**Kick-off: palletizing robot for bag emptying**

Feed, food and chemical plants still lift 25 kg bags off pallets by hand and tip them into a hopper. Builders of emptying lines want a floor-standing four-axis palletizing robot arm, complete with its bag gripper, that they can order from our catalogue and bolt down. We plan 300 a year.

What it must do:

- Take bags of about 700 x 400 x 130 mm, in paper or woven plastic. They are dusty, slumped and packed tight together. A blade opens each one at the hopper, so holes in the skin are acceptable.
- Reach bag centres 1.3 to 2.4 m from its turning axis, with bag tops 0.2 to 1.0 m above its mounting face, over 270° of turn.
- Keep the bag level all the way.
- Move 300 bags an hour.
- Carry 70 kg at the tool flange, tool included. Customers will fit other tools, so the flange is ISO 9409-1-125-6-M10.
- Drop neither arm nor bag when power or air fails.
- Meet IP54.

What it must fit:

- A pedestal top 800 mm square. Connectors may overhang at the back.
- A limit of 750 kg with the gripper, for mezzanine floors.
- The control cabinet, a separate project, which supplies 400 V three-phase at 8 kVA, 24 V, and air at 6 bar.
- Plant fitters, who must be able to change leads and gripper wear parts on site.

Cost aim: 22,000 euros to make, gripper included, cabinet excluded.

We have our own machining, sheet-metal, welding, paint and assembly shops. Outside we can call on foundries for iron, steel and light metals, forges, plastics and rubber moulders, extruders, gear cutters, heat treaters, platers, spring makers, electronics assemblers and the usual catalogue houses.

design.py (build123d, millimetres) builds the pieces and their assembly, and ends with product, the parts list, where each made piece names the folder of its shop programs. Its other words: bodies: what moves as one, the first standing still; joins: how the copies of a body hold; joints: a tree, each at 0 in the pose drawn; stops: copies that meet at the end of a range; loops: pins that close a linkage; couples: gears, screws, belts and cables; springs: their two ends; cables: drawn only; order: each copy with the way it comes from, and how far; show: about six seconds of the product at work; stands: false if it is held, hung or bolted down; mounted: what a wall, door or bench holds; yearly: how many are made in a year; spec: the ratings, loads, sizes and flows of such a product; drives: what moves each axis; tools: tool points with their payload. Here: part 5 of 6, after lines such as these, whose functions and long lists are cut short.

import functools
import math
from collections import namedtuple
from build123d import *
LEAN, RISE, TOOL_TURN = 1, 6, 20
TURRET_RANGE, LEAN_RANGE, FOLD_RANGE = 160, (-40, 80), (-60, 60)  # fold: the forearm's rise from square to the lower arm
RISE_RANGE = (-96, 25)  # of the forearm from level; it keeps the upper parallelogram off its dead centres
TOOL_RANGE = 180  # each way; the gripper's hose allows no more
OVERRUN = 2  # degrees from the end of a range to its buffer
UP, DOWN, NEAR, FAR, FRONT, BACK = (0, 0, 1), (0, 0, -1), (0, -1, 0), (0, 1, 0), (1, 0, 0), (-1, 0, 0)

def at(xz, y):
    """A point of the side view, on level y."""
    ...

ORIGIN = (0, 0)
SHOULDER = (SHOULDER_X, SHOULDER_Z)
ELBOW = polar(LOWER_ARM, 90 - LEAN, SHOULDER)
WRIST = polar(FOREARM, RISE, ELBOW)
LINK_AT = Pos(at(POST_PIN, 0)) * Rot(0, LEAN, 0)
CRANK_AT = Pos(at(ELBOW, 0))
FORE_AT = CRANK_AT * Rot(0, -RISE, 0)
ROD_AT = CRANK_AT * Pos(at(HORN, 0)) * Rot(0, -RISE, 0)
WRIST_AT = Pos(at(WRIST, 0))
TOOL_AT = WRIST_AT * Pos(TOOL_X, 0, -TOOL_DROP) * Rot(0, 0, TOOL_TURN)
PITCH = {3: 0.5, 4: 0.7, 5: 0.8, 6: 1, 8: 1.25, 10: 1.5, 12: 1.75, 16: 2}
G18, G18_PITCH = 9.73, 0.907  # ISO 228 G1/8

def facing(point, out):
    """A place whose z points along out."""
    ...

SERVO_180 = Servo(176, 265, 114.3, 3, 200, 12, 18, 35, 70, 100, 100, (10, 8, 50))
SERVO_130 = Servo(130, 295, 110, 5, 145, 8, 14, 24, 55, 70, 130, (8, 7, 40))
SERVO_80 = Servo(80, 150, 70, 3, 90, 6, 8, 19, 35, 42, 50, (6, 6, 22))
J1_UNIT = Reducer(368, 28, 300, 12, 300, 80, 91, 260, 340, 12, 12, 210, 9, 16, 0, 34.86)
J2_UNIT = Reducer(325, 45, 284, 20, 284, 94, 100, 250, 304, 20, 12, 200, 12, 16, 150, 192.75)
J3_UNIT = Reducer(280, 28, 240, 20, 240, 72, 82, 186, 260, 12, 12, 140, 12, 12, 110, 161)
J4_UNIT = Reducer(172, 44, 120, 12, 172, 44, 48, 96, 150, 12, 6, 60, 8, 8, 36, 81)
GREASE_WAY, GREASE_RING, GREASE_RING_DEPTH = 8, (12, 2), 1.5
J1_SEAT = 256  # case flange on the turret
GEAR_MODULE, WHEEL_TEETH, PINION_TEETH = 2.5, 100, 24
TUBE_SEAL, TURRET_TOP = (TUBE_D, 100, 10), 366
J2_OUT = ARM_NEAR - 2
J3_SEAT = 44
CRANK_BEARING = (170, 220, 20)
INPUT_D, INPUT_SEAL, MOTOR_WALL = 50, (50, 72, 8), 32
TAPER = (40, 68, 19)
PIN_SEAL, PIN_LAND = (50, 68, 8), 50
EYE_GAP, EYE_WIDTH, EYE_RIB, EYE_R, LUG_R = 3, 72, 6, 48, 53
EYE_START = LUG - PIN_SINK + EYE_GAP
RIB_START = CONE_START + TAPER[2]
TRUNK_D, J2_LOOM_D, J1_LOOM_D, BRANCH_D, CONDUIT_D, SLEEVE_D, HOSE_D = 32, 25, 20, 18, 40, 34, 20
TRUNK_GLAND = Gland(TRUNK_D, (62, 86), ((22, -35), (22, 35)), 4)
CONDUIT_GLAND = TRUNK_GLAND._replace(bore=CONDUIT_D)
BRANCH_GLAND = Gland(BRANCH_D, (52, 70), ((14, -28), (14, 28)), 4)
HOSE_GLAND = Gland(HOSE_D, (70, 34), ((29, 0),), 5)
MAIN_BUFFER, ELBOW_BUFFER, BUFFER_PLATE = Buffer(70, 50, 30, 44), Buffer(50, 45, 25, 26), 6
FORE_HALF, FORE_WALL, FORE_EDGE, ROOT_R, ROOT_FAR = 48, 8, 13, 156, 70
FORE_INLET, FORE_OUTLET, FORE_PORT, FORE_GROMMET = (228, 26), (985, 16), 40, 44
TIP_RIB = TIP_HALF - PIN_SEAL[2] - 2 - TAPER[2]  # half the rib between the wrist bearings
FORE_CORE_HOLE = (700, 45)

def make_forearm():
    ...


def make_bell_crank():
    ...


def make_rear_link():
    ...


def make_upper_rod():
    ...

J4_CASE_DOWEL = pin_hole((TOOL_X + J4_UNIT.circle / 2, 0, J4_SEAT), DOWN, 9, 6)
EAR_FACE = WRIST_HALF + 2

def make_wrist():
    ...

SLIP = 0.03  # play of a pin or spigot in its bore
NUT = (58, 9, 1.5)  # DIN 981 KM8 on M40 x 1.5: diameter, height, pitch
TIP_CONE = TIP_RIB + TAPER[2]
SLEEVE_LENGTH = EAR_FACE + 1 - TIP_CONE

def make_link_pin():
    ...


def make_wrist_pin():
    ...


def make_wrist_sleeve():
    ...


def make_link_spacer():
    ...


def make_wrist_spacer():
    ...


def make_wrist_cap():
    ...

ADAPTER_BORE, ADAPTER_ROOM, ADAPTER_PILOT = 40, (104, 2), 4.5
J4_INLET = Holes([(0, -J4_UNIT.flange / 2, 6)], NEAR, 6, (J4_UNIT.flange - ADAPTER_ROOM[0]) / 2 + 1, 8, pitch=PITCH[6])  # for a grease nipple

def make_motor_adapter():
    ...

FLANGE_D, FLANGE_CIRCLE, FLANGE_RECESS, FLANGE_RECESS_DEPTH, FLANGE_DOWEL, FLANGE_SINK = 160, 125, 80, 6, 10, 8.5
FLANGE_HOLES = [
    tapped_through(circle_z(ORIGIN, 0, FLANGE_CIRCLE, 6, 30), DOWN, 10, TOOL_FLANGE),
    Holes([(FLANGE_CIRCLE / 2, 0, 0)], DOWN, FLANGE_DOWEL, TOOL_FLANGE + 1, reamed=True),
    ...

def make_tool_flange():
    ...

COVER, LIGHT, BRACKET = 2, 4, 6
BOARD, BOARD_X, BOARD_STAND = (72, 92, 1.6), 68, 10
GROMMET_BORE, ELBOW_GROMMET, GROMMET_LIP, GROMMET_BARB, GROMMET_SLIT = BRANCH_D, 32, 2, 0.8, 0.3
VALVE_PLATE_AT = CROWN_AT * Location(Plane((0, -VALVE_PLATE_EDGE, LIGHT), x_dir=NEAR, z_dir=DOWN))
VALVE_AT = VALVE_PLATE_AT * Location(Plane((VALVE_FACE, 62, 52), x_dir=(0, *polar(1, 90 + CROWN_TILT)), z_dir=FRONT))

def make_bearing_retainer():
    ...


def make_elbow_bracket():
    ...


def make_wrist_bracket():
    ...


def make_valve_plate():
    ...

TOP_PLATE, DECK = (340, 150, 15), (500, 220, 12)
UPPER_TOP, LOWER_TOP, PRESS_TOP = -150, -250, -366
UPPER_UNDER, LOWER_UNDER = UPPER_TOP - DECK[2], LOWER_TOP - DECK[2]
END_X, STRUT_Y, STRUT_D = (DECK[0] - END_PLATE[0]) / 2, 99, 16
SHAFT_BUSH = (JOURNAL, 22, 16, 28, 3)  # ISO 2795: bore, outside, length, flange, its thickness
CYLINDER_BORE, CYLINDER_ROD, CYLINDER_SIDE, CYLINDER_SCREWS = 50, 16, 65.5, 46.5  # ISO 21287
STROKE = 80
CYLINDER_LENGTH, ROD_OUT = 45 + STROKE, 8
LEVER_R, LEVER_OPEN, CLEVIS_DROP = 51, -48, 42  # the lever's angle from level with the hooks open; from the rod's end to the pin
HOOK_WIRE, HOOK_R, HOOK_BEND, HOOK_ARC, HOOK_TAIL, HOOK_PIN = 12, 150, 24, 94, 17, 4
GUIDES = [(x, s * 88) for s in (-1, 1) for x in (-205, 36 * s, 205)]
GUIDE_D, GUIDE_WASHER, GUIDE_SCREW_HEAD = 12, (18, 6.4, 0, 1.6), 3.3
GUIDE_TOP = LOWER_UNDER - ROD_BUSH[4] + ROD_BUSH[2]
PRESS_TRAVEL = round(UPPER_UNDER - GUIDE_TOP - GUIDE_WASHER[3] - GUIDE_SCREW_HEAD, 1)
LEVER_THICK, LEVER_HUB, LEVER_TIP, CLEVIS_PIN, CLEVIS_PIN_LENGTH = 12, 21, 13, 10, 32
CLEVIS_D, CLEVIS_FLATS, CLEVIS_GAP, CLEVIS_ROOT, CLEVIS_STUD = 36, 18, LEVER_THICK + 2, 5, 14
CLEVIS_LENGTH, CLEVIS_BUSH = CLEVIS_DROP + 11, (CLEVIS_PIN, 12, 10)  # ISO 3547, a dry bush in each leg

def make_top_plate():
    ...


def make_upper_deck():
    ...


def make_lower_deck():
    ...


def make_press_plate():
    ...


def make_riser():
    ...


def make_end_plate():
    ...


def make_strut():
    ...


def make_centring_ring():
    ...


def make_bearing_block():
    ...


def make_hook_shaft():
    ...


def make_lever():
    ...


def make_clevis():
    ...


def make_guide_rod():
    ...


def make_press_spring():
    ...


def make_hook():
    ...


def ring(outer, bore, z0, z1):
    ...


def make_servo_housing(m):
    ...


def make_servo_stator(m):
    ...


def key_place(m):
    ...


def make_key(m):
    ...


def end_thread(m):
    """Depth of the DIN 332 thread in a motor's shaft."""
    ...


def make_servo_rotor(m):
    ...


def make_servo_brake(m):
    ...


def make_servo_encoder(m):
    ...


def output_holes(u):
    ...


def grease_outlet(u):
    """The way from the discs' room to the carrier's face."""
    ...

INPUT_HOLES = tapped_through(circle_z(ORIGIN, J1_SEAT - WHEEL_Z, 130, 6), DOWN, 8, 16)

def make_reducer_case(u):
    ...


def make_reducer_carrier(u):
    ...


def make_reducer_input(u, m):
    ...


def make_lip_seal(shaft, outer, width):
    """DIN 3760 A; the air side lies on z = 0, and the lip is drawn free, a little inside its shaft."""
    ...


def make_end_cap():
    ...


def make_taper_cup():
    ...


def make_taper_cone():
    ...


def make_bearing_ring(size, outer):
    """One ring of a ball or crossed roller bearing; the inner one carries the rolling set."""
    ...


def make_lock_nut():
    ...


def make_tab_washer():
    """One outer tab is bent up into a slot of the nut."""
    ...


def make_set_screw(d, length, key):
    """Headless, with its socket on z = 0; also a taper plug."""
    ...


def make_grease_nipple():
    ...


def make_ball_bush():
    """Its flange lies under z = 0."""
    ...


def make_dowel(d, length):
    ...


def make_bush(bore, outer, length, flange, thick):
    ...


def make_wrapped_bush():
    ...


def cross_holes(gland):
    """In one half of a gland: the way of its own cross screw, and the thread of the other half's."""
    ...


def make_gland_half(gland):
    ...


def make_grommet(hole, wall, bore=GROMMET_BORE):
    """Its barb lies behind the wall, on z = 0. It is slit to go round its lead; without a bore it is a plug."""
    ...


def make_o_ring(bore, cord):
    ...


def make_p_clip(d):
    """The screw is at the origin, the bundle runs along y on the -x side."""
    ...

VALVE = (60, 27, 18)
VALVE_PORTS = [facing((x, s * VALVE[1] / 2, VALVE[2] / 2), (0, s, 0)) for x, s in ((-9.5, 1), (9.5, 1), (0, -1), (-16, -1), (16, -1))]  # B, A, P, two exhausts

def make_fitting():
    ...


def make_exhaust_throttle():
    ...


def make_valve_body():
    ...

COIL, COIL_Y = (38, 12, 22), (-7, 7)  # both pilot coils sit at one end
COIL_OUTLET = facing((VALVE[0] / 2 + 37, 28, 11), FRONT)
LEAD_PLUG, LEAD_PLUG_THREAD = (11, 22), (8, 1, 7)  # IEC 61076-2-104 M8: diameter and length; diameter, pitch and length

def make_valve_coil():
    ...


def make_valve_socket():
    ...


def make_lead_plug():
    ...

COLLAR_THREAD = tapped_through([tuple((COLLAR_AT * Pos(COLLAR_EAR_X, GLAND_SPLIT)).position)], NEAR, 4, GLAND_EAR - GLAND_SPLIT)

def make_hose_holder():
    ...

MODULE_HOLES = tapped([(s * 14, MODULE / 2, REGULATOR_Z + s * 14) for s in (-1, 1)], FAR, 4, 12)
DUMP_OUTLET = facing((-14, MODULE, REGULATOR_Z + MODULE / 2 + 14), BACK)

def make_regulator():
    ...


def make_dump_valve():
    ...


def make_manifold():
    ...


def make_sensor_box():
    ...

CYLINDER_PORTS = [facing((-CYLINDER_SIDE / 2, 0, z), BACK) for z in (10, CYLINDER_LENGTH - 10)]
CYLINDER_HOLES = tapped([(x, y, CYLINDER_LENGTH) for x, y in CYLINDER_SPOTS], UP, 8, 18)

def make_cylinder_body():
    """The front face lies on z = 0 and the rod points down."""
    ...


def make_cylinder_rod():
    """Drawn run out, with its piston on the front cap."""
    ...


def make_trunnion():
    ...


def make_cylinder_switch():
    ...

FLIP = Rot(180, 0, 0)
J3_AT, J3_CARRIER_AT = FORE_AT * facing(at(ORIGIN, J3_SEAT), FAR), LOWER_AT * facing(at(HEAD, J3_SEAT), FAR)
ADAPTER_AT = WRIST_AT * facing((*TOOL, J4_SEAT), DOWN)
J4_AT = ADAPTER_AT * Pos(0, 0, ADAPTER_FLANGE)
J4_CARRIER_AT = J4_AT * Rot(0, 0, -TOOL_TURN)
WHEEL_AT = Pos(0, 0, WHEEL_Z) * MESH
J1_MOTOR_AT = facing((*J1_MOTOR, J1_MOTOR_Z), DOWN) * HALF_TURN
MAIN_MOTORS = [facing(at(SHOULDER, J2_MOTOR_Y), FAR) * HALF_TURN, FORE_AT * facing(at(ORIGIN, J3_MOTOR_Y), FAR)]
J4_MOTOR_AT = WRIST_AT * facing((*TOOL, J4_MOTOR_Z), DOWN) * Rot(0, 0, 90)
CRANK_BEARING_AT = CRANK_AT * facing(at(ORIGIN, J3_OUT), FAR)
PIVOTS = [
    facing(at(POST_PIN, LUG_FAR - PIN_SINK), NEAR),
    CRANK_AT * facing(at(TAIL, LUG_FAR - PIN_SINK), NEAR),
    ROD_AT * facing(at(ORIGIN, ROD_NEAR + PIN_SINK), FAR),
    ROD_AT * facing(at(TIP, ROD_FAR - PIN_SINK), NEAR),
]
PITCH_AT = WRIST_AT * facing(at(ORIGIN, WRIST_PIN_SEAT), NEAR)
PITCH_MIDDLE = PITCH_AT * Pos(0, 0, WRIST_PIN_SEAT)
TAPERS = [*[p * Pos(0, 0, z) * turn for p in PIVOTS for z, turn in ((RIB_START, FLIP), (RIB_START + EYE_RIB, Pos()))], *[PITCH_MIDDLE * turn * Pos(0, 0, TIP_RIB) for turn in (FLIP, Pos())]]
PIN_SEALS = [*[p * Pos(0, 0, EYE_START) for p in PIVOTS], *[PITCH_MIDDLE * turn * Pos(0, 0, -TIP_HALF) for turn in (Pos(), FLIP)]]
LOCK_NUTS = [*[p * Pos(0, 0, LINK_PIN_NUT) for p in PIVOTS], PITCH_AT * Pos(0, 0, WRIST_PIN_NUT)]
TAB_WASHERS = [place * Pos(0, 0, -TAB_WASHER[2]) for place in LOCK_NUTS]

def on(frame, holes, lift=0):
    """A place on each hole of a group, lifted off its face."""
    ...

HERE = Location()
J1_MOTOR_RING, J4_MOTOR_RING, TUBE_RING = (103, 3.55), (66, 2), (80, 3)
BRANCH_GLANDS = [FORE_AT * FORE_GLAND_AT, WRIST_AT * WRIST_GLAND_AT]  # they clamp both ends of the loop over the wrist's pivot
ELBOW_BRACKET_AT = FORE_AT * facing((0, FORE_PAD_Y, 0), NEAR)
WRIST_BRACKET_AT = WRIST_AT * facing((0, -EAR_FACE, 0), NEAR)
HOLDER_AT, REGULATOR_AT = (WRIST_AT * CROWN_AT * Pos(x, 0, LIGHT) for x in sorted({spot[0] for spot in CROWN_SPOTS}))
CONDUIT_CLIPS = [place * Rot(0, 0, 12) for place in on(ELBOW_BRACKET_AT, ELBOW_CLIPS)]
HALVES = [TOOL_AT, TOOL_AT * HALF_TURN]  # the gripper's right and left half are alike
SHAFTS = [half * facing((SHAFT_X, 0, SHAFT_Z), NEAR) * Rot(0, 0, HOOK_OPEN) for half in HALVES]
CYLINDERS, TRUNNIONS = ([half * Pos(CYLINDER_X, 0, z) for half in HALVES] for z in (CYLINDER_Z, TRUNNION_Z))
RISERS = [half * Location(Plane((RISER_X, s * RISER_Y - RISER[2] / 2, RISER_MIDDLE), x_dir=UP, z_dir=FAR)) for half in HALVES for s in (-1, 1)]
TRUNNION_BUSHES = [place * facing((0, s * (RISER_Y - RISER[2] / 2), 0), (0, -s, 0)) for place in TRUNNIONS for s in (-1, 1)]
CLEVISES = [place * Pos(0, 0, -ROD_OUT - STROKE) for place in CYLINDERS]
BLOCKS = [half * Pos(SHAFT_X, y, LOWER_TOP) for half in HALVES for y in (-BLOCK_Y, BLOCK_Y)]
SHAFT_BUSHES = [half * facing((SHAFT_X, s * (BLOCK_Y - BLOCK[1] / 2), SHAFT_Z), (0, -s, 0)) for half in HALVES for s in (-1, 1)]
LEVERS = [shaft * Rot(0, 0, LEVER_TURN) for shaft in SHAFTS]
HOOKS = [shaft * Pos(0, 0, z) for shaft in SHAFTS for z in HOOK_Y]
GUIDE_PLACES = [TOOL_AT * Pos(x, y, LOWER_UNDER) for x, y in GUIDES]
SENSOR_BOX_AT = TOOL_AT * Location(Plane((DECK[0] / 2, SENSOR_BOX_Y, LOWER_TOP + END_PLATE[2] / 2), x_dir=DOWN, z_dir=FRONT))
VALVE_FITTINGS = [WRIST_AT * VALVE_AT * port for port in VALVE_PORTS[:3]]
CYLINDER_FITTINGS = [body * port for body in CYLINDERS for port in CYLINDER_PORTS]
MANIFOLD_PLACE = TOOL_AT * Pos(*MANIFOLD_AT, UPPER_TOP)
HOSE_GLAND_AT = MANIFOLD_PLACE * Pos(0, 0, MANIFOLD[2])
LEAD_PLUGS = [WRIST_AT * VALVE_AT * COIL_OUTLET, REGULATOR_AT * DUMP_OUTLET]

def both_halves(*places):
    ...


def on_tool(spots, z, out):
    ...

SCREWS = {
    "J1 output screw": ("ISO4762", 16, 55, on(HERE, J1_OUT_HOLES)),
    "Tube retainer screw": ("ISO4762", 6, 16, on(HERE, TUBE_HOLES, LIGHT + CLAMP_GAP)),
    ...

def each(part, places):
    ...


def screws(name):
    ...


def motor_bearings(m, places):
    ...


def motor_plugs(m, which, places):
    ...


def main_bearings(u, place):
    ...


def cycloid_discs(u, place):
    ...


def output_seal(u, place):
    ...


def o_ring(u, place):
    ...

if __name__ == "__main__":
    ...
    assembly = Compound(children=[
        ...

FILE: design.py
        CRANK_AT * make_bell_crank(),  # Bell crank-1
        CRANK_BEARING_AT * make_bearing_ring(CRANK_BEARING, False),  # Crank bearing inner ring-1
        CRANK_BEARING_AT * make_bearing_ring(CRANK_BEARING, True),  # Crank bearing outer ring-1
        CRANK_BEARING_AT * Pos(0, 0, CRANK_BEARING[2]) * make_bearing_retainer(),  # Bearing retainer-1
        LINK_AT * make_rear_link(),  # Rear link-1
        ROD_AT * make_upper_rod(),  # Upper rod-1
        *each(make_link_pin(), PIVOTS),  # Link pin
        *each(make_taper_cup(), TAPERS),  # Taper bearing outer ring
        *each(make_taper_cone(), TAPERS),  # Taper bearing inner ring
        *each(make_lip_seal(*PIN_SEAL), PIN_SEALS),  # Pivot seal
        *each(make_lock_nut(), LOCK_NUTS),  # Lock nut
        *each(make_tab_washer(), TAB_WASHERS),  # Tab washer
        *each(make_link_spacer(), [p * Pos(0, 0, RIB_START) for p in PIVOTS]),  # Link spacer
        PITCH_MIDDLE * Pos(0, 0, -TIP_RIB) * make_wrist_spacer(),  # Wrist spacer-1
        *each(make_end_cap(), [p * Pos(0, 0, EYE_START + EYE_WIDTH) * FLIP for p in PIVOTS]),  # End cap
        FORE_AT * make_forearm(),  # Forearm-1
        J3_AT * make_reducer_case(J3_UNIT),  # J3 reducer case-1
        J3_CARRIER_AT * make_reducer_carrier(J3_UNIT),  # J3 reducer carrier-1
        J3_AT * make_reducer_input(J3_UNIT, SERVO_180),  # J3 reducer input-1
        *main_bearings(J3_UNIT, J3_AT),  # J3 main bearing
        *cycloid_discs(J3_UNIT, J3_CARRIER_AT),  # J3 cycloid disc
        output_seal(J3_UNIT, J3_AT),  # J3 output seal-1
        o_ring(J3_UNIT, J3_AT),  # J3 O-ring-1
        ELBOW_BRACKET_AT * make_elbow_bracket(),  # Elbow bracket-1
        ELBOW_BRACKET_AT * Pos(FORE_INLET) * make_grommet(ELBOW_GROMMET, BRACKET),  # Elbow grommet-1
        FORE_AT * facing(at(FORE_INLET, FORE_WALL - FORE_HALF), NEAR) * make_grommet(FORE_GROMMET, FORE_WALL),  # Forearm grommet-1
        FORE_AT * facing(at(FORE_CORE_HOLE, FORE_HALF - FORE_WALL), FAR) * make_grommet(FORE_GROMMET, FORE_WALL, 0),  # Forearm plug-1
        *each(make_p_clip(CONDUIT_D), CONDUIT_CLIPS),  # Conduit clip
        WRIST_AT * make_wrist(),  # Wrist-1
        *each(make_gland_half(BRANCH_GLAND), both_halves(*BRANCH_GLANDS)),  # Branch gland
        PITCH_AT * make_wrist_pin(),  # Wrist pin-1
        PITCH_MIDDLE * Pos(0, 0, TIP_CONE + SLEEVE_LENGTH) * FLIP * make_wrist_sleeve(),  # Wrist sleeve-1
        WRIST_AT * facing(at(ORIGIN, -EAR_FACE), NEAR) * make_wrist_cap(),  # Wrist cap-1
        WRIST_BRACKET_AT * make_wrist_bracket(),  # Wrist bracket-1
        J4_MOTOR_AT * make_servo_housing(SERVO_80),  # J4 motor housing-1
        J4_MOTOR_AT * make_servo_stator(SERVO_80),  # J4 motor stator-1
        J4_MOTOR_AT * make_servo_rotor(SERVO_80),  # J4 motor rotor-1
        J4_MOTOR_AT * make_servo_brake(SERVO_80),  # J4 motor brake-1
        J4_MOTOR_AT * make_servo_encoder(SERVO_80),  # J4 motor encoder-1
        J4_MOTOR_AT * key_place(SERVO_80) * make_key(SERVO_80),  # J4 motor key-1
        *motor_bearings(SERVO_80, [J4_MOTOR_AT]),  # J4 motor bearing
        *motor_plugs(SERVO_80, 0, [J4_MOTOR_AT]),  # J4 motor power plug
        *motor_plugs(SERVO_80, 1, [J4_MOTOR_AT]),  # J4 motor signal plug
        J4_AT * make_reducer_case(J4_UNIT),  # J4 reducer case-1
        J4_CARRIER_AT * make_reducer_carrier(J4_UNIT),  # J4 reducer carrier-1
        J4_AT * Rot(0, 0, 90) * make_reducer_input(J4_UNIT, SERVO_80),  # J4 reducer input-1
        *main_bearings(J4_UNIT, J4_AT),  # J4 main bearing
        *cycloid_discs(J4_UNIT, J4_CARRIER_AT),  # J4 cycloid disc
        output_seal(J4_UNIT, J4_AT),  # J4 output seal-1
        o_ring(J4_UNIT, J4_AT),  # J4 O-ring-1
        ADAPTER_AT * make_motor_adapter(),  # Motor adapter-1
        J4_MOTOR_AT * Pos(0, 0, (SERVO_80.spigot + ADAPTER_PILOT) / 2) * make_o_ring(*J4_MOTOR_RING),  # J4 motor O-ring-1
        on(ADAPTER_AT, J4_INLET)[0] * make_grease_nipple(),  # Grease nipple-1
        on(WRIST_AT, J4_CASE_DOWEL, -8)[0] * make_dowel(6, 40),  # Adapter dowel-1
        on(TOOL_AT, FLANGE_HOLES[4], -6.5)[0] * make_dowel(6, 16),  # Flange dowel-1
        WRIST_AT * VALVE_PLATE_AT * make_valve_plate(),  # Valve plate-1
        WRIST_AT * VALVE_AT * make_valve_body(),  # Air valve body-1
        *each(make_valve_coil(), [WRIST_AT * VALVE_AT * Pos(VALVE[0] / 2, y, 0.3) for y in COIL_Y]),  # Air valve coil
        WRIST_AT * VALVE_AT * make_valve_socket(),  # Air valve socket-1
        REGULATOR_AT * make_dump_valve(),  # Dump valve-1
        *each(make_lead_plug(), LEAD_PLUGS),  # Valve plug
        *each(make_fitting(), VALVE_FITTINGS + CYLINDER_FITTINGS),  # Tube fitting
        *each(make_exhaust_throttle(), [WRIST_AT * VALVE_AT * port for port in VALVE_PORTS[3:]]),  # Exhaust throttle
        HOLDER_AT * make_hose_holder(),  # Hose holder-1
        REGULATOR_AT * make_regulator(),  # Air regulator-1
        TOOL_AT * make_tool_flange(),  # Tool flange-1
        TOOL_AT * Pos(0, 0, -TOP_PLATE[2]) * make_top_plate(),  # Top plate-1
        TOOL_AT * Pos(0, 0, -TOP_PLATE[2]) * make_centring_ring(),  # Centring ring-1
        TOOL_AT * Pos(FLANGE_CIRCLE / 2, 0, -12) * make_dowel(FLANGE_DOWEL, 24),  # Dowel-1
        *each(make_riser(), RISERS),  # Riser
        *each(make_bush(*SHAFT_BUSH), TRUNNION_BUSHES),  # Trunnion bush
        *each(make_trunnion(), TRUNNIONS),  # Trunnion flange
        TOOL_AT * Pos(0, 0, UPPER_UNDER) * make_upper_deck(),  # Upper deck-1
        TOOL_AT * Pos(0, 0, LOWER_UNDER) * make_lower_deck(),  # Lower deck-1
        *each(make_end_plate(), [half * Pos(END_X, 0, LOWER_TOP) for half in HALVES]),  # End plate
        *each(make_strut(), [half * Pos(0, STRUT_Y, LOWER_TOP) for half in HALVES]),  # Strut
        *each(make_bearing_block(), BLOCKS),  # Bearing block
        *each(make_bush(*SHAFT_BUSH), SHAFT_BUSHES),  # Shaft bush

        *each(make_hook_shaft(), SHAFTS),  # Hook shaft
        *each(make_lever(), [place * Pos(0, 0, -LEVER_THICK / 2) for place in LEVERS]),  # Lever
        *each(ring(6, 3.6, -20, 20), [lever * facing((0, 0, 0), FAR) for lever in LEVERS]),  # Lever pin
        *each(make_hook(), HOOKS),  # Hook
        *each(ring(HOOK_PIN, 2.4, -14, 14), [hook * facing((0, 0, 0), FAR) for hook in HOOKS]),  # Hook pin
        *each(make_cylinder_body(), CYLINDERS),  # Cylinder body
        *each(make_cylinder_rod(), CYLINDERS),  # Cylinder rod
        *each(make_cylinder_switch(), [body * Pos(CYLINDER_SIDE / 2, 0, STROKE + 12) for body in CYLINDERS]),  # Cylinder switch
        *each(make_clevis(), CLEVISES),  # Clevis
        *each(make_wrapped_bush(), [place * facing((0, s * (CLEVIS_GAP / 2 + CLEVIS_BUSH[2]), -CLEVIS_DROP), (0, -s, 0)) for place in CLEVISES for s in (-1, 1)]),  # Clevis bush
        *each(make_dowel(CLEVIS_PIN - SLIP, CLEVIS_PIN_LENGTH), [place * Pos(LEVER_R, 0, -CLEVIS_PIN_LENGTH / 2) for place in LEVERS]),  # Clevis pin
        *each(make_set_screw(5, 8, 2.5), [place * facing((LEVER_R + CLEVIS_PIN / 2 + 8, 0, 0), FRONT) for place in LEVERS]),  # Clevis pin screw, thread lock
        MANIFOLD_PLACE * make_manifold(),  # Air manifold-1
        *each(make_gland_half(HOSE_GLAND), both_halves(HOSE_GLAND_AT)),  # Hose gland
        SENSOR_BOX_AT * make_sensor_box(),  # Sensor box-1
        *each(make_ball_bush(), GUIDE_PLACES),  # Guide bush
        *each(make_guide_rod(), on_tool(GUIDES, PRESS_TOP, UP)),  # Guide rod
        *each(ring(*GUIDE_WASHER), on_tool(GUIDES, GUIDE_TOP, UP)),  # Guide washer
        *each(make_press_spring(), on_tool(GUIDES, PRESS_TOP, UP)),  # Press spring
        TOOL_AT * Pos(0, 0, PRESS_TOP - BRACKET) * make_press_plate(),  # Press plate-1
        *screws("J1 output screw"),  # J1 output screw
        *screws("Tube retainer screw"),  # Tube retainer screw
        *screws("Tube cap screw"),  # Tube cap screw
        *screws("Buffer screw"),  # Buffer screw
        *screws("Cheek screw"),  # Cheek screw
        *screws("Cable frame screw"),  # Cable frame screw
        *screws("Box screw"),  # Box screw
        *screws("Base cover screw"),  # Base cover screw
        *screws("Connector plate screw"),  # Connector plate screw
        *screws("Socket screw"),  # Socket screw
        *screws("Lid screw"),  # Lid screw
        *screws("Earth bar screw"),  # Earth bar screw
        *screws("Shelf screw"),  # Shelf screw
        *screws("Shelf clip screw"),  # Shelf clip screw
        *screws("Gland screw"),  # Gland screw
        *screws("Gland cross screw"),  # Gland cross screw
        *screws("Collar screw"),  # Collar screw
        *screws("Dump valve screw"),  # Dump valve screw
        *screws("Earth screw"),  # Earth screw
        *screws("Bonding screw"),  # Bonding screw
        *screws("Trunk clip screw"),  # Trunk clip screw
        *screws("Board screw"),  # Board screw
        *screws("J1 case screw"),  # J1 case screw
        *screws("Centre gear screw"),  # Centre gear screw
        *screws("Pinion screw, thread lock"),  # Pinion screw, thread lock
        *screws("J1 motor screw"),  # J1 motor screw
        *screws("Input gear screw"),  # Input gear screw
        *screws("J4 input screw"),  # J4 input screw
        *screws("J2 case screw"),  # J2 case screw
        *screws("J2 motor screw"),  # J2 motor screw
        *screws("Guard screw, thread lock"),  # Guard screw, thread lock
        *screws("J2 output screw"),  # J2 output screw
        *screws("J3 output screw"),  # J3 output screw
        *screws("Arm cover screw"),  # Arm cover screw
        *screws("Retainer screw"),  # Retainer screw
        *screws("Pin screw"),  # Pin screw
        *screws("J3 case screw"),  # J3 case screw
        *screws("J3 motor screw"),  # J3 motor screw
        *screws("Elbow bracket screw, thread lock"),  # Elbow bracket screw, thread lock
        *screws("Clip screw"),  # Clip screw
        *screws("Wrist cap screw"),  # Wrist cap screw
        *screws("Wrist bracket screw, thread lock"),  # Wrist bracket screw, thread lock
        *screws("Valve plate screw"),  # Valve plate screw
        *screws("Valve screw"),  # Valve screw
        *screws("J4 motor screw"),  # J4 motor screw
        *screws("J4 case screw"),  # J4 case screw
        *screws("Tool flange screw"),  # Tool flange screw
        *screws("Gripper screw"),  # Gripper screw
        *screws("Riser screw"),  # Riser screw
        *screws("Frame screw"),  # Frame screw
        *screws("Cylinder screw"),  # Cylinder screw
        *screws("Block screw"),  # Block screw
        *screws("Manifold screw"),  # Manifold screw
        *screws("Sensor box screw"),  # Sensor box screw
        *screws("Bush screw"),  # Bush screw
        *screws("Guide stop screw, thread lock"),  # Guide stop screw, thread lock
        *screws("Press plate screw, thread lock"),  # Press plate screw, thread lock
    ])


# ---------------------------------------------------------------- parts list
ORANGE, BLACK = "#f09a14 paint", "black paint"
ALU, IRON, STEEL, SHEET_STEEL, STAINLESS = "aluminium 6061-T6", "ductile iron", "steel C45", "mild steel S235", "stainless steel 304"
GEAR_STEEL, PIN_STEEL, PLATE_STEEL = "case-hardening steel 16MnCr5", "alloy steel 42CrMo4", "structural steel S355"
HOOK_STEEL, SHAFT_STEEL, FOAM, RUBBER, ACETAL = "stainless steel 420", "hardened shaft steel", "foam", "rubber NBR", "acetal (POM)"
CAST_ALU = "aluminium A356"


def thread(d, pitch, start, end, male=False):
    return {"male": male, "d": d, "pitch": pitch, "from": list(start), "to": list(end)}


def threads(holes):
    return [thread(holes.d, holes.pitch, spot, Vector(spot) - Vector(holes.out) * holes.thread) for spot in holes.spots]


def ports(places, depth):
    """G1/8 ports."""
    return [thread(G18, G18_PITCH, place.position, (place * Pos(0, 0, -depth)).position) for place in places]


def stud(d, pitch, length):
    return [thread(d, pitch, (0, 0, 0), (0, 0, -length), True)]


def plug_thread(place, male):
    d, pitch, length = LEAD_PLUG_THREAD
    return [thread(d, pitch, place.position, (place * Pos(0, 0, length + (not male))).position, male)]


def bought(name, material, finish, grams, threaded=None):
    return {"bought": name, "material": material, "finish": finish, "grams": grams, **({"threads": threaded} if threaded else {})}


def servo_pieces(prefix, m, rating, brake, *grams):
    name = f"AC servo motor, {m.frame} frame, {rating}, 24 V brake of {brake} N m, shaft seal, absolute encoder, PTC thermal protector"
    parts = {"housing": ("aluminium", BLACK), "stator": ("electrical steel and copper", "copper"), "rotor": ("steel and magnets", "steel"), "brake": ("steel", "blackened steel"), "encoder": ("plastic", "grey plastic"),
             "bearing": ("bearing steel", "steel"), "key": ("steel", "steel"), "power plug": ("aluminium", BLACK), "signal plug": ("aluminium", BLACK)}
    shaft_end = [thread(m.screw, PITCH[m.screw], (0, 0, m.reach), (0, 0, m.reach - end_thread(m)))]
    return {f"{prefix} motor {part}": bought(name, *looks, mass, shaft_end * (part == "rotor")) for (part, looks), mass in zip(parts.items(), grams)}


def reducer_pieces(axis, u, size, *grams):
    name = f"cycloidal reducer, size {size}, {u.ratio} to 1, with main bearings"
    parts = {"reducer case": ("steel", "blackened steel" if u is J1_UNIT else ORANGE), "reducer carrier": ("steel", "steel"), "reducer input": ("steel", "ground steel"), "main bearing": ("bearing steel", "ground steel"),
             "cycloid disc": ("bearing steel", "ground steel"), "output seal": ("rubber NBR", "black rubber"), "O-ring": ("rubber NBR", "black rubber")}
    tapped_in = {"reducer carrier": threads(output_holes(u)) + threads(grease_outlet(u)[0]) * (u is J4_UNIT), "reducer input": threads(INPUT_HOLES) * (u is J1_UNIT)}
    return {f"{axis} {part}": bought(name, *looks, mass, tapped_in.get(part)) for (part, looks), mass in zip(parts.items(), grams)}


def lip_seal(size, grams):
    return bought("shaft seal DIN 3760 A {} x {} x {}".format(*size), "rubber NBR", "black rubber", grams)


def grommet(hole, wall, grams):
    return bought(f"slit rubber grommet, {GROMMET_BORE} mm bore, for a {hole} mm hole in a {wall} mm wall", "rubber NBR", "black rubber", grams)


def buffer(b, finish, grams):
    return bought(f"polyurethane buffer block, 90 Shore A, {b.length} x {b.width} x {b.thick}, on a bonded plate with two counterbores", "polyurethane rubber", finish, grams)


def gland_half(gland, lead, grams, finish="black plastic"):
    return bought(f"split flange gland with seal and strain relief, IP54, for a {gland.bore} mm {lead}", "PA6", finish, grams, threads(cross_holes(gland)[1]))


def p_clip(d):
    return bought(f"rubber-lined P-clip DIN 3016, {d} mm, for M6", "steel", BLACK, 6 + d / 2)


MADE = {
    "Base": (IRON, ORANGE), "Connector box": (CAST_ALU, ORANGE), "Turret": (IRON, ORANGE), "Lower arm": (IRON, ORANGE), "Forearm": (CAST_ALU, ORANGE),
    "Bell crank": (IRON, ORANGE), "Rear link": (CAST_ALU, ORANGE), "Upper rod": (CAST_ALU, ORANGE), "Wrist": (CAST_ALU, ORANGE),
    "Centre gear": (GEAR_STEEL, "ground steel"), "Pinion": (GEAR_STEEL, "ground steel"), "Cable tube": (STEEL, "blackened steel"),
    "Link pin": (PIN_STEEL, "blackened steel"), "Wrist pin": (PIN_STEEL, "blackened steel"), "Wrist sleeve": (STEEL, "blackened steel"), "Wrist cap": (ALU, ORANGE),
    "Stop pin": (PIN_STEEL, "blackened steel"), "Motor adapter": (ALU, ORANGE), "Tool flange": (STEEL, "blackened steel"),
    "Side cover": (SHEET_STEEL, BLACK), "Window cover": (SHEET_STEEL, BLACK), "Outlet cover": (SHEET_STEEL, BLACK), "Hub cover": (SHEET_STEEL, ORANGE), "Head cover": (SHEET_STEEL, ORANGE),
    "Tube retainer": (SHEET_STEEL, "blackened steel"), "Bearing retainer": (SHEET_STEEL, "blackened steel"), "Connector plate": (SHEET_STEEL, "zinc steel"),
    "Harness guard": (PLATE_STEEL, BLACK), "Elbow bracket": (PLATE_STEEL, BLACK), "Wrist bracket": (PLATE_STEEL, BLACK), "Valve plate": (SHEET_STEEL, ORANGE),
    "Encoder battery board": ("FR4", "green plastic"),
    "Top plate": (ALU, "aluminium"), "Centring ring": (ALU, "aluminium"), "Riser": (ALU, "aluminium"), "Upper deck": (ALU, "aluminium"), "Lower deck": (ALU, "aluminium"),
    "End plate": (ALU, "aluminium"), "Strut": (ALU, "aluminium"), "Bearing block": (ALU, "aluminium"),
    "Hook shaft": (STAINLESS, "stainless steel"), "Lever": (STAINLESS, "stainless steel"), "Clevis": (STEEL, "blackened steel"), "Hook": (HOOK_STEEL, "stainless steel"),
    "Guide rod": (SHAFT_STEEL, "chrome"), "Press plate": (ALU, "aluminium"), "Gland plate": (SHEET_STEEL, "zinc steel"),
    "Press spring": (STAINLESS, "stainless steel"),
    "Link spacer": (STEEL, "ground steel"), "Wrist spacer": (STEEL, "ground steel"), "Box gasket": (RUBBER, "black rubber"), "Tube cap": (RUBBER, "black rubber"),
    **{f"{cover} gasket": (FOAM, "black rubber") for cover in ("Plate", "Side", "Window", "Hub", "Head", "Lid")},  # closed-cell
    "Battery lid": (SHEET_STEEL, "zinc steel"), "Loom shelf": (SHEET_STEEL, "zinc steel"), "Tube liner": (ACETAL, "white plastic"), "Crank shim": (STEEL, "ground steel"),
}
TAPER_NAME, CYLINDER_NAME = "taper roller bearing 32008, 40 x 68 x 19", f"compact air cylinder ISO 21287, {CYLINDER_BORE} x {STROKE}, double-acting, with 24 V magnetic switch"
GEAR_BEARING_NAME, CRANK_BEARING_NAME = "ball bearing 61820-2RS, 100 x 125 x 13", "crossed roller bearing 17020, sealed, 170 x 220 x 20"
PINION_BEARING_NAME = "ball bearing 6009-2RS C3, 45 x 75 x 16"
VALVE_NAME = "5/2 solenoid valve G1/8, two coils, bistable, 24 V 3 W, with M8 socket"  # without current it stays where it is
FRAME_NAME = "split cable entry frame with seal and 12 slit grommets, IP54"
BUSH_NAME = "flanged sintered bush ISO 2795, 16 x 22 x 16"
SOCKET_NAME = "heavy-duty connector, size 10B, bulkhead housing with coding pins and {}"
PLUG_NAME, BUFFER_YELLOW = "taper screw plug DIN 906 M10 x 1, with thread sealant", "#c9ad3c plastic"
SCREW_FINISH = {"Cheek screw": ORANGE, "Press plate screw, thread lock": "zinc steel"}
PIECES = {
    **{name: {"folder": name.lower().replace(" ", "_"), "material": material, "finish": finish} for name, (material, finish) in MADE.items()},
    **servo_pieces("J1", SERVO_130, "400 V 3 kW 14.3 N m", 20, 2900, 4300, 2750, 1100, 120, 110, 16, 70, 35),
    **servo_pieces("Main", SERVO_180, "400 V 4.4 kW 28.4 N m", 45, 5900, 8200, 5600, 2500, 200, 230, 29, 70, 35),
    **servo_pieces("J4", SERVO_80, "400 V 750 W 2.4 N m", 2.5, 740, 950, 900, 500, 25, 38, 5, 7, 4),
    **reducer_pieces("J1", J1_UNIT, "200C", 13900, 28600, 2600, 1450, 3650, 110, 8),
    **reducer_pieces("J2", J2_UNIT, "500N", 11700, 31300, 1900, 1250, 4750, 95, 8),
    **reducer_pieces("J3", J3_UNIT, "160E", 6700, 11900, 700, 1200, 2250, 90, 6),
    **reducer_pieces("J4", J4_UNIT, "42N", 3000, 1750, 80, 120, 200, 15, 3),
    "Gear bearing inner ring": bought(GEAR_BEARING_NAME, "bearing steel 100Cr6", "ground steel", 170),
    "Gear bearing outer ring": bought(GEAR_BEARING_NAME, "bearing steel 100Cr6", "ground steel", 140),
    "Pinion bearing inner ring": bought(PINION_BEARING_NAME, "bearing steel 100Cr6", "ground steel", 130),
    "Pinion bearing outer ring": bought(PINION_BEARING_NAME, "bearing steel 100Cr6", "ground steel", 115),
    "Pinion circlip": bought("shaft circlip DIN 471 45 x 1.75, groove 42.5 x 1.85", "spring steel", "blackened steel", 7),
    "Crank bearing inner ring": bought(CRANK_BEARING_NAME, "bearing steel 100Cr6", "ground steel", 1150),
    "Crank bearing outer ring": bought(CRANK_BEARING_NAME, "bearing steel 100Cr6", "ground steel", 1060),
    "Taper bearing inner ring": bought(TAPER_NAME, "bearing steel 100Cr6", "ground steel", 181),
    "Taper bearing outer ring": bought(TAPER_NAME, "bearing steel 100Cr6", "ground steel", 89),
    "Tube seal": lip_seal(TUBE_SEAL, 45),
    "Input seal": lip_seal(INPUT_SEAL, 28),
    "Pivot seal": lip_seal(PIN_SEAL, 22),
    "Tube O-ring": {"bought": "ORING {}x{}".format(*TUBE_RING), "material": "rubber NBR", "finish": "black rubber"},
    "J1 motor O-ring": {"bought": "ORING {}x{}".format(*J1_MOTOR_RING), "material": "rubber NBR", "finish": "black rubber"},
    "J4 motor O-ring": {"bought": "ORING {}x{}".format(*J4_MOTOR_RING), "material": "rubber NBR", "finish": "black rubber"},
    "Grease way O-ring": {"bought": "ORING {}x{}".format(*GREASE_RING), "material": "rubber NBR", "finish": "black rubber"},
    "Bonded seal": bought("bonded sealing washer M12, 12.7 x 18 x 1.5, steel with NBR lip", "steel", "zinc steel", 1),
    "End cap": bought("rubber-covered end cap, 68 x 8", "rubber NBR", "black rubber", 32),
    "Lock nut": bought("slotted nut DIN 981 KM8, M40 x 1.5", "steel", "blackened steel", 85, [thread(TAPER[0], NUT[2], (0, 0, 0), (0, 0, NUT[1]))]),
    "Tab washer": bought("tab washer DIN 5406 MB8", "steel", "steel", 12),
    "Pinion washer": bought("shaft end washer 8.4 x 30 x 4", "steel", "blackened steel", 20),
    "Stop buffer": buffer(MAIN_BUFFER, "black rubber", 150),
    "Shoulder buffer": buffer(MAIN_BUFFER, BUFFER_YELLOW, 150),
    "Elbow buffer": buffer(ELBOW_BUFFER, BUFFER_YELLOW, 80),
    "Grease plug": bought("screw plug DIN 908 M10 x 1 with sealing ring", "steel", "zinc steel", 7, stud(10, 1, 8)),
    "Drain plug": bought(PLUG_NAME, "steel", "blackened steel", 4, stud(10, 1, 8)),
    "Blanking plug": bought(PLUG_NAME, "steel", ORANGE, 4, stud(10, 1, 8)),
    "Grease nipple": bought("grease nipple DIN 71412 A M6 x 1", "steel", "zinc steel", 3, stud(6, 1, 5.5)),
    "Harness socket": bought(SOCKET_NAME.format("modular male insert, 690 V, contacts of 16 and 40 A"), "aluminium", "grey paint", 160),
    "Signal socket": bought(SOCKET_NAME.format("female insert, 50 V, 42 contacts of 5 A"), "aluminium", "grey paint", 150),
    "Cable frame": bought(FRAME_NAME, "PA6", "black plastic", 85),
    "Cable frame inserts": bought(FRAME_NAME, "rubber", "black rubber", 90),
    "Air inlet": bought("bulkhead push-in fitting, 8 mm tube, M16 x 1.5", "brass", "nickel", 38, stud(16, 1.5, 22)),
    "Air inlet nut": bought("hex lock nut M16 x 1.5", "brass", "nickel", 5, [thread(16, 1.5, (0, 0, 0), (0, 0, 5))]),
    "Earth terminal": bought("ring terminal M6, 4 to 6 mm2", "copper", "tin", 4),
    "Earth bar": bought("earth terminal bar on two feet, 12 screw ways for 1 to 6 mm2", "brass", "brass", 70),
    "Earth lock washer": bought("serrated lock washer DIN 6798 A 6.4", "spring steel", "zinc steel", 0.3),
    "Standoff": bought("hexagon standoff M3 x 10, male and female", "brass", "nickel", 2, [*stud(3, PITCH[3], 6), thread(3, PITCH[3], (0, 0, BOARD_STAND), (0, 0, BOARD_STAND - 6))]),
    "Cable gland": gland_half(TRUNK_GLAND, "cable", 32),
    "Conduit gland": gland_half(CONDUIT_GLAND, "conduit", 32),
    "Branch gland": gland_half(BRANCH_GLAND, "cable", 23),
    "Hose gland": gland_half(HOSE_GLAND, "hose", 19, "light grey plastic"),
    "Gland nut": {"bought": "ISO10511 M4"},
    "Elbow grommet": grommet(ELBOW_GROMMET, BRACKET, 7),
    "Forearm grommet": grommet(FORE_GROMMET, FORE_WALL, 18),
    "Forearm plug": bought(f"rubber blanking plug for a {FORE_GROMMET} mm hole in a {FORE_WALL} mm wall", "rubber NBR", "black rubber", 22),
    "Trunk clip": p_clip(TRUNK_D),
    "J1 harness clip": p_clip(J1_LOOM_D),
    "J2 harness clip": p_clip(J2_LOOM_D),
    "Trunk base clip": p_clip(TRUNK_D),
    "J1 base clip": p_clip(J1_LOOM_D),
    "J2 base clip": p_clip(J2_LOOM_D),
    "Harness clip": p_clip(BRANCH_D),
    "Conduit clip": p_clip(CONDUIT_D),
    "Air valve body": bought(VALVE_NAME, "aluminium", "aluminium", 70, ports(VALVE_PORTS, 8)),
    "Air valve coil": bought(VALVE_NAME, "copper winding in plastic", "black plastic", 35),
    "Air valve socket": bought(VALVE_NAME, "PA6", "black plastic", 15, plug_thread(COIL_OUTLET, True)),
    "Dump valve": bought("3/2 soft-start and dump solenoid valve, normally closed, 24 V 3 W, with silencer, 8 mm push-in inlet and M8 socket", "aluminium", "black plastic", 220, plug_thread(DUMP_OUTLET, True)),
    "Valve plug": bought("round plug M8, 4 pins, 24 V, moulded on its lead, IP67", "plastic", "black plastic", 5, plug_thread(HERE, False)),
    "Tube fitting": bought("push-in fitting G1/8, 6 mm tube", "brass", "nickel", 9, stud(G18, G18_PITCH, 6)),
    "Exhaust throttle": bought("exhaust throttle with sintered silencer G1/8", "brass", "brass", 12, stud(G18, G18_PITCH, 6)),
    "Hose holder": bought("conduit holder with foot and slit clamping collar, 34 mm", "PA6", "light grey plastic", 70, threads(COLLAR_THREAD)),
    "Air regulator": bought("air regulator with return flow, gauge and foot, 0 to 8 bar", "aluminium", "aluminium", 240, threads(MODULE_HOLES)),
    "Air manifold": bought("air distributor, 2 lines to 4 push-in outlets, with a way for one lead", "aluminium", "aluminium", 110),
    "Cylinder body": bought(CYLINDER_NAME, "aluminium", "aluminium", 840, ports(CYLINDER_PORTS, 6.5) + threads(CYLINDER_HOLES)),
    "Trunnion flange": bought(f"trunnion flange ISO 15552 MT5 for a cylinder of {CYLINDER_BORE} bore", "cast steel", "zinc steel", 470),
    "Trunnion bush": bought(BUSH_NAME, "sintered bronze", "bronze", 24),
    "Clevis bush": bought("wrapped composite bush {} x {} x {}".format(*CLEVIS_BUSH), "mild steel strip with sintered bronze and PTFE lining", "tin", 2.6),
    "Cylinder rod": bought(CYLINDER_NAME, "stainless steel", "stainless steel", 250, [thread(10, PITCH[10], (0, 0, -ROD_OUT - STROKE), (0, 0, 16 - ROD_OUT - STROKE))]),
    "Cylinder switch": bought(CYLINDER_NAME, "plastic", "black plastic", 8),
    "Shaft bush": bought(BUSH_NAME, "sintered bronze", "bronze", 24),
    "Guide bush": bought("long linear ball bush with round flange, sealed, 12 x 21 x 57", "bearing steel 100Cr6", "nickel", 126),
    "Guide washer": bought("large washer ISO 7093 6", "steel", "zinc steel", 3),
    "Sensor box": bought("sensor distributor, 24 V, two M8 inputs and one M8 outlet, with plugs, IP67", "plastic", "black plastic", 45),
    "Lever pin": bought("slotted spring pin ISO 8752 6 x 40, stainless", "stainless spring steel 301", "stainless steel", 6),
    "Hook pin": bought("slotted spring pin ISO 8752 4 x 28, stainless", "stainless spring steel 301", "stainless steel", 2),
    "Dowel": {"bought": "ISO2338 10x24"},
    "Reducer dowel": bought("diamond locating pin, shank 8 p6, head 8 f7, 20 long, hardened", "steel", "ground steel", 6.5),
    "Adapter dowel": {"bought": "ISO2338 6x40"},
    "Flange dowel": {"bought": "ISO2338 6x16"},
    "Clevis pin": bought(f"hardened and ground pin, {CLEVIS_PIN} f7 x {CLEVIS_PIN_LENGTH}", "hardened steel, 60 HRC", "ground steel", 19),
    "Clevis pin screw, thread lock": {"bought": "ISO4026 M5x8", "finish": "blackened steel"},
    **{name: {"bought": f"{standard} M{d}x{length}", "finish": SCREW_FINISH.get(name, "blackened steel")} for name, (standard, d, length, _) in SCREWS.items()},
}


# ---------------------------------------------------------------- what moves as one
def one(*names):
    return [f"{name}-1" for name in names]


def some(name, first, last=None):
    """Copies first to last of a piece."""
    return [f"{name}-{k}" for k in range(first, (last or first) + 1)]


def set_of(*names):
    """All screws of these names."""
    return [copy for name in names for copy in some(name, 1, len(SCREWS[name][3]))]


def share(name, k, count):
    """The k-th lot of count copies."""
    return some(name, count * (k - 1) + 1, count * k)


def motor_case(prefix, k=1):
    return [f"{prefix} motor {part}-{k}" for part in ("housing", "stator", "brake", "encoder", "power plug", "signal plug")] + share(f"{prefix} motor bearing", k, 2)


def motor_shaft(prefix, k=1):
    return [f"{prefix} motor rotor-{k}", f"{prefix} motor key-{k}"]


def reducer_case(axis):
    return one(f"{axis} reducer case", f"{axis} output seal", f"{axis} O-ring") + some(f"{axis} main bearing", 1, 2)


def reducer_carrier(axis):
    return one(f"{axis} reducer carrier") + some(f"{axis} cycloid disc", 1, 2)


def pivot_pin(k):
    return [*(one("Wrist pin", "Wrist spacer") if k == 5 else [f"Link pin-{k}", f"Link spacer-{k}"]), f"Lock nut-{k}", f"Tab washer-{k}", *share("Taper bearing inner ring", k, 2), *share("Pin screw", k, 4)]


def pivot_eye(k):
    return [f"Pivot seal-{k}", "Pivot seal-6" if k == 5 else f"End cap-{k}", *share("Taper bearing outer ring", k, 2)]


def earth(k):
    return [f"Earth lock washer-{k}", f"Earth terminal-{k}", f"Bonding screw-{k - 1}" if k > 1 else "Earth screw-1"]


def gland_parts(k):
    """Halves, cross screws and flange screws of the k-th gland."""
    name, lot = [("Cable gland", 1), ("Conduit gland", 1), ("Branch gland", 1), ("Branch gland", 2), ("Hose gland", 1)][k - 1]
    return [*share(name, lot, 2), *share("Gland cross screw", k, 2), *(set_of("Manifold screw") if name == "Hose gland" else share("Gland screw", k, 4))]


SIDES = {"right": 1, "left": 2}
BODIES = {
    "base": one("Base"),
    "turret": [*one("Turret", "Gear bearing outer ring", "Pinion bearing outer ring", "Tube seal", "Tube cap", "Input seal", "Harness guard", "Stop pin", "J1 motor O-ring", "Trunk clip", "Trunk clip screw", "J2 harness clip"),
               *earth(2), *reducer_case("J1"), *reducer_case("J2"), *motor_case("J1"), *motor_case("Main", 1), *some("Reducer dowel", 2, 3), *some("Shoulder buffer", 1, 2), *some("Buffer screw", 5, 8),
               *pivot_pin(1), *some("J1 harness clip", 1, 2), *some("Clip screw", 1, 2), "Clip screw-7", *some("Grease plug", 1, 4), "Drain plug-2",
               *set_of("J1 case screw", "J1 motor screw", "J2 case screw", "J2 motor screw", "Guard screw, thread lock", "Cheek screw", "Tube cap screw")],
    "centre gear": [*one("Centre gear", "J1 reducer input", "Gear bearing inner ring"), *set_of("Centre gear screw")],
    "J1 rotor": [*motor_shaft("J1"), *one("Pinion", "Pinion bearing inner ring", "Pinion circlip", "Pinion washer", "Pinion screw, thread lock")],
    "J2 rotor": [*motor_shaft("Main", 1), *one("J2 reducer input", "Bonded seal", "Input gear screw")],
    "lower arm": [*one("Lower arm", "Outlet cover", "Hub cover", "Head cover", "Hub gasket", "Head gasket", "Crank bearing inner ring", "Crank shim"), *reducer_carrier("J2"), *reducer_carrier("J3"),
                  *some("Window cover", 1, 3), *some("Window gasket", 1, 4), *gland_parts(1), *gland_parts(2), *some("Gland nut", 1, 8), *earth(3), *some("Reducer dowel", 4, 5), *some("Grease way O-ring", 2, 3), *some("Grease plug", 7, 8),
                  *set_of("J2 output screw", "J3 output screw", "Arm cover screw")],
    "rear link": ["Rear link-1", *pivot_eye(1), *pivot_eye(2)],
    "bell crank": [*one("Bell crank", "Crank bearing outer ring", "Bearing retainer"), *set_of("Retainer screw"), *pivot_pin(2), *pivot_eye(3)],
    "upper rod": ["Upper rod-1", *pivot_pin(3), *pivot_pin(4)],
    "forearm": [*one("Forearm", "Elbow bracket", "Elbow grommet", "Forearm grommet", "Forearm plug"), "Input seal-2", "Reducer dowel-6", *earth(4), *gland_parts(3),
                *some("Elbow buffer", 1, 4), *some("Buffer screw", 9, 16), *some("Blanking plug", 1, 3),
                *reducer_case("J3"), *motor_case("Main", 2), *pivot_eye(5), *some("Conduit clip", 1, 2), *some("Clip screw", 3, 4), *some("Grease plug", 5, 6),
                *set_of("J3 case screw", "J3 motor screw", "Elbow bracket screw, thread lock")],
    "J3 rotor": [*motor_shaft("Main", 2), "J3 reducer input-1", "Bonded seal-2", "Input gear screw-2"],
    "wrist": [*one("Wrist", "Wrist sleeve", "Wrist cap", "Wrist bracket", "Valve plate", "Air valve body", "Air valve socket", "Hose holder", "Air regulator", "Dump valve"), *some("Air valve coil", 1, 2), *some("Valve plug", 1, 2),
              *pivot_pin(5), *pivot_eye(4), *reducer_case("J4"), *motor_case("J4"), *gland_parts(4),
              *one("Motor adapter", "J4 motor O-ring", "Grease nipple", "Adapter dowel"), *earth(5), *some("Harness clip", 1, 2), *some("Clip screw", 5, 6), *some("Tube fitting", 1, 3), *some("Exhaust throttle", 1, 2),
              *set_of("Wrist cap screw", "Wrist bracket screw, thread lock", "Valve plate screw", "Valve screw", "Dump valve screw", "Collar screw", "J4 motor screw", "J4 case screw")],
    "J4 rotor": [*motor_shaft("J4"), *one("J4 reducer input", "J4 input screw")],
    "gripper": [*one("Tool flange", "Top plate", "Centring ring", "Dowel", "Upper deck", "Lower deck", "Air manifold", "Sensor box", "Flange dowel"), *reducer_carrier("J4"), "Grease plug-9",
                *some("End plate", 1, 2), *some("Strut", 1, 2), *[copy for name in ("Riser", "Trunnion bush", "Bearing block", "Shaft bush") for copy in some(name, 1, 4)],
                *some("Guide bush", 1, 6), *some("Press spring", 1, 6), *gland_parts(5),
                *set_of("Tool flange screw", "Gripper screw", "Riser screw", "Frame screw", "Block screw", "Sensor box screw", "Bush screw")],
    **{f"{hand} barrel": [*[f"{name}-{k}" for name in ("Cylinder body", "Cylinder switch", "Trunnion flange")], *share("Cylinder screw", k, 4), *some("Tube fitting", 2 * k + 2, 2 * k + 3)] for hand, k in SIDES.items()},
    **{f"{hand} piston": [f"Cylinder rod-{k}", f"Clevis-{k}", *share("Clevis bush", k, 2)] for hand, k in SIDES.items()},
    **{f"{hand} hooks": [*[f"{name}-{k}" for name in ("Hook shaft", "Lever", "Lever pin", "Clevis pin", "Clevis pin screw, thread lock")], *share("Hook", k, 4), *share("Hook pin", k, 4)] for hand, k in SIDES.items()},
    "press plate": ["Press plate-1", *some("Guide rod", 1, 6), *some("Guide washer", 1, 6), *set_of("Guide stop screw, thread lock", "Press plate screw, thread lock")],
}
EYES = dict(enumerate(one("Rear link", "Rear link", "Bell crank", "Wrist", "Forearm"), 1))
PRESSED = [
    ("Gear bearing inner ring-1", "Centre gear-1"), ("Crank bearing inner ring-1", "Lower arm-1"), ("Tube seal-1", "Turret-1"), ("Input seal-1", "Turret-1"), ("Input seal-2", "Forearm-1"), ("Dowel-1", "Top plate-1"),
    ("Centring ring-1", "Top plate-1"), ("Stop pin-1", "Turret-1"), ("Tube O-ring-1", "Cable tube-1"),  # the O-ring is stretched into its groove
    *zip(some("Reducer dowel", 1, 6), one("Base", "Turret", "Turret", "Lower arm", "Lower arm", "Forearm")),
    *[(copy, eye) for k, eye in EYES.items() for copy in pivot_eye(k)],
    ("Pinion bearing inner ring-1", "Pinion-1"),
    *[pair for k in (1, 2, 3, 4) for pair in ((f"Shaft bush-{k}", f"Bearing block-{k}"), (f"Trunnion bush-{k}", f"Riser-{k}"), (f"Clevis bush-{k}", f"Clevis-{(k + 1) // 2}"))],
    *[(f"Hook pin-{j}", other) for j in range(1, 9) for other in (f"Hook-{j}", f"Hook shaft-{(j + 3) // 4}")],
    *[(f"{a}-{k}", f"{b}-{k}") for k in (1, 2) for a, b in (("Lever pin", "Lever"), ("Lever pin", "Hook shaft"))],
]
SNAPPED = [("Elbow grommet-1", "Elbow bracket-1"), *[(copy, "Forearm-1") for copy in one("Forearm grommet", "Forearm plug")], ("Pinion circlip-1", "Pinion-1")]


def spot(place, x=0, y=0, z=0):
    return list((place * Pos(x, y, z)).position)


def way(place, x=0, y=0, z=1):
    return list(Vector(spot(place, x, y, z)) - place.position)


def hinge(name, on_body, moves, point, axis, **more):
    return {"name": name, "type": "hinge", "on": on_body, "moves": moves, "at": list(point), "axis": list(axis), **more}


def slide(name, on_body, moves, point, travel):
    return {"name": name, "type": "slide", "on": on_body, "moves": moves, "at": point, "axis": list(UP), "range": [0, travel]}


PITCH_STOPS = [RISE_RANGE[0] - OVERRUN - RISE, RISE_RANGE[1] + OVERRUN - RISE]
# Shoulder and elbow have their whole range only where the forearm's rise, the angle of the wrist pitch, stays within its own; "after" gives such a place for each.
# The controller watches all three, and the lug of the bell crank stops the forearm 14 and 41 degrees short of the linkage's dead centres.
JOINTS = [
    hinge("turret", "base", "turret", (0, 0, J1_SEAT), UP, range=[-TURRET_RANGE, TURRET_RANGE]),
    hinge("shoulder", "turret", "lower arm", at(SHOULDER, J2_OUT), FAR, range=[lean - LEAN for lean in LEAN_RANGE], after={"elbow": -22}),
    hinge("elbow", "lower arm", "forearm", at(ELBOW, J3_SEAT), NEAR, range=[fold - LEAN - RISE for fold in FOLD_RANGE], after={"shoulder": 35}),
    hinge("wrist pitch", "forearm", "wrist", at(WRIST, 0), FAR, range=PITCH_STOPS),
    hinge("tool", "wrist", "gripper", spot(TOOL_AT), UP, range=[-TOOL_RANGE, TOOL_RANGE]),
    hinge("bell crank", "lower arm", "bell crank", spot(CRANK_BEARING_AT), FAR),
    hinge("rear link", "turret", "rear link", spot(PIVOTS[0], z=RIB_START), FAR),
    hinge("upper rod", "bell crank", "upper rod", spot(PIVOTS[2], z=RIB_START), FAR),
    hinge("centre gear", "turret", "centre gear", spot(WHEEL_AT), UP),
    hinge("J1 rotor", "turret", "J1 rotor", spot(J1_MOTOR_AT), UP),
    hinge("J2 rotor", "turret", "J2 rotor", spot(MAIN_MOTORS[0]), FAR),
    hinge("J3 rotor", "forearm", "J3 rotor", spot(MAIN_MOTORS[1]), NEAR),
    hinge("J4 rotor", "wrist", "J4 rotor", spot(J4_MOTOR_AT), UP),
    *[hinge(f"{hand} trunnion", "gripper", f"{hand} barrel", spot(place), way(place, 0, -1, 0)) for hand, place in zip(SIDES, TRUNNIONS)],
    *[slide(f"{hand} cylinder", f"{hand} barrel", f"{hand} piston", spot(place), STROKE) for hand, place in zip(SIDES, CYLINDERS)],
    *[hinge(f"{hand} hooks", "gripper", f"{hand} hooks", spot(shaft), way(shaft)) for hand, shaft in zip(SIDES, SHAFTS)],
    slide("press plate", "gripper", "press plate", spot(TOOL_AT, z=LOWER_TOP), PRESS_TRAVEL),
]
LOOPS = [
    {"between": ["rear link", "bell crank"], "at": spot(PIVOTS[1], z=RIB_START), "axis": list(FAR)},
    {"between": ["upper rod", "wrist"], "at": spot(PIVOTS[3], z=RIB_START), "axis": list(FAR)},
    *[{"between": [f"{hand} piston", f"{hand} hooks"], "at": spot(lever, LEVER_R), "axis": way(lever)} for hand, lever in zip(SIDES, LEVERS)],
]
COUPLES = [
    {"follows": "centre gear", "drive": "turret", "ratio": -J1_UNIT.ratio, "between": one("J1 reducer input", "J1 reducer carrier"), "unit": True},
    {"follows": "J1 rotor", "drive": "centre gear", "ratio": -WHEEL_TEETH / PINION_TEETH, "between": one("Pinion", "Centre gear")},
    {"follows": "J2 rotor", "drive": "shoulder", "ratio": J2_UNIT.ratio, "between": one("J2 reducer input", "J2 reducer carrier"), "unit": True},
    {"follows": "J3 rotor", "drive": "elbow", "ratio": -J3_UNIT.ratio, "between": one("J3 reducer input", "J3 reducer carrier"), "unit": True},
    {"follows": "J4 rotor", "drive": "tool", "ratio": J4_UNIT.ratio, "between": one("J4 reducer input", "J4 reducer carrier"), "unit": True},
]
# The shoulder gives 28.4 N m x 192.75 x 0.84; weight and full load at full reach take 82 % of it. Its motor is rated at 1,500 rpm and runs to 3,600.
# The top speed is for the arm drawn in: the controller holds the motor to its 4.4 kW, which is 55 degrees a second at full reach and load,
# and beyond 2 m it stretches the ramps, to 0.8 s. That keeps the RMS torque under 90 % and the J1 bearing under 8,800 N m.
DRIVES = [
    {"joint": "turret", "by": one("J1 motor stator", "J1 motor rotor"), "rated": 1650, "peak": 4900, "speed": 120, "brake": True},
    {"joint": "shoulder", "by": one("Main motor stator", "Main motor rotor"), "rated": 4590, "peak": 9500, "speed": 110, "brake": True},
    {"joint": "elbow", "by": ["Main motor stator-2", "Main motor rotor-2"], "rated": 1570, "peak": 3920, "speed": 110, "brake": True},
    {"joint": "tool", "by": one("J4 motor stator", "J4 motor rotor"), "rated": 150, "peak": 460, "speed": 300, "brake": True},
    *[{"joint": f"{hand} cylinder", "by": [f"Cylinder body-{k}", f"Cylinder rod-{k}"], "rated": 950, "peak": 1057, "speed": 300} for hand, k in SIDES.items()],  # pulling, at 6 bar
]


# ---------------------------------------------------------------- order of assembly
def put(copies, source=UP, travel=80):
    return {"put": [copies] if isinstance(copies, str) else copies, "from": list(source), "travel": travel}


def group(name, *steps):
    return {"group": name, "steps": list(steps)}


def taper(k):
    return [f"Taper bearing outer ring-{k}", f"Taper bearing inner ring-{k}"]


def eye_steps(k, out):
    """Bearings and seal go into the eye of pivot k, whose seal side faces out."""
    return [put(taper(2 * k - 1), out), put(f"Pivot seal-{k}", out), put("Wrist spacer-1" if k == 5 else f"Link spacer-{k}", -Vector(out)), put(taper(2 * k), -Vector(out))]


def pin_steps(k, out):
    """The pin goes through lug and eye from the side out; its nut clamps the inner rings on their spacer."""
    return [put(f"Link pin-{k}", out, 120), put(share("Pin screw", k, 4), out, 30), put(f"Tab washer-{k}", -Vector(out), 30), put(f"Lock nut-{k}", -Vector(out), 30), put(f"End cap-{k}", -Vector(out), 20)]
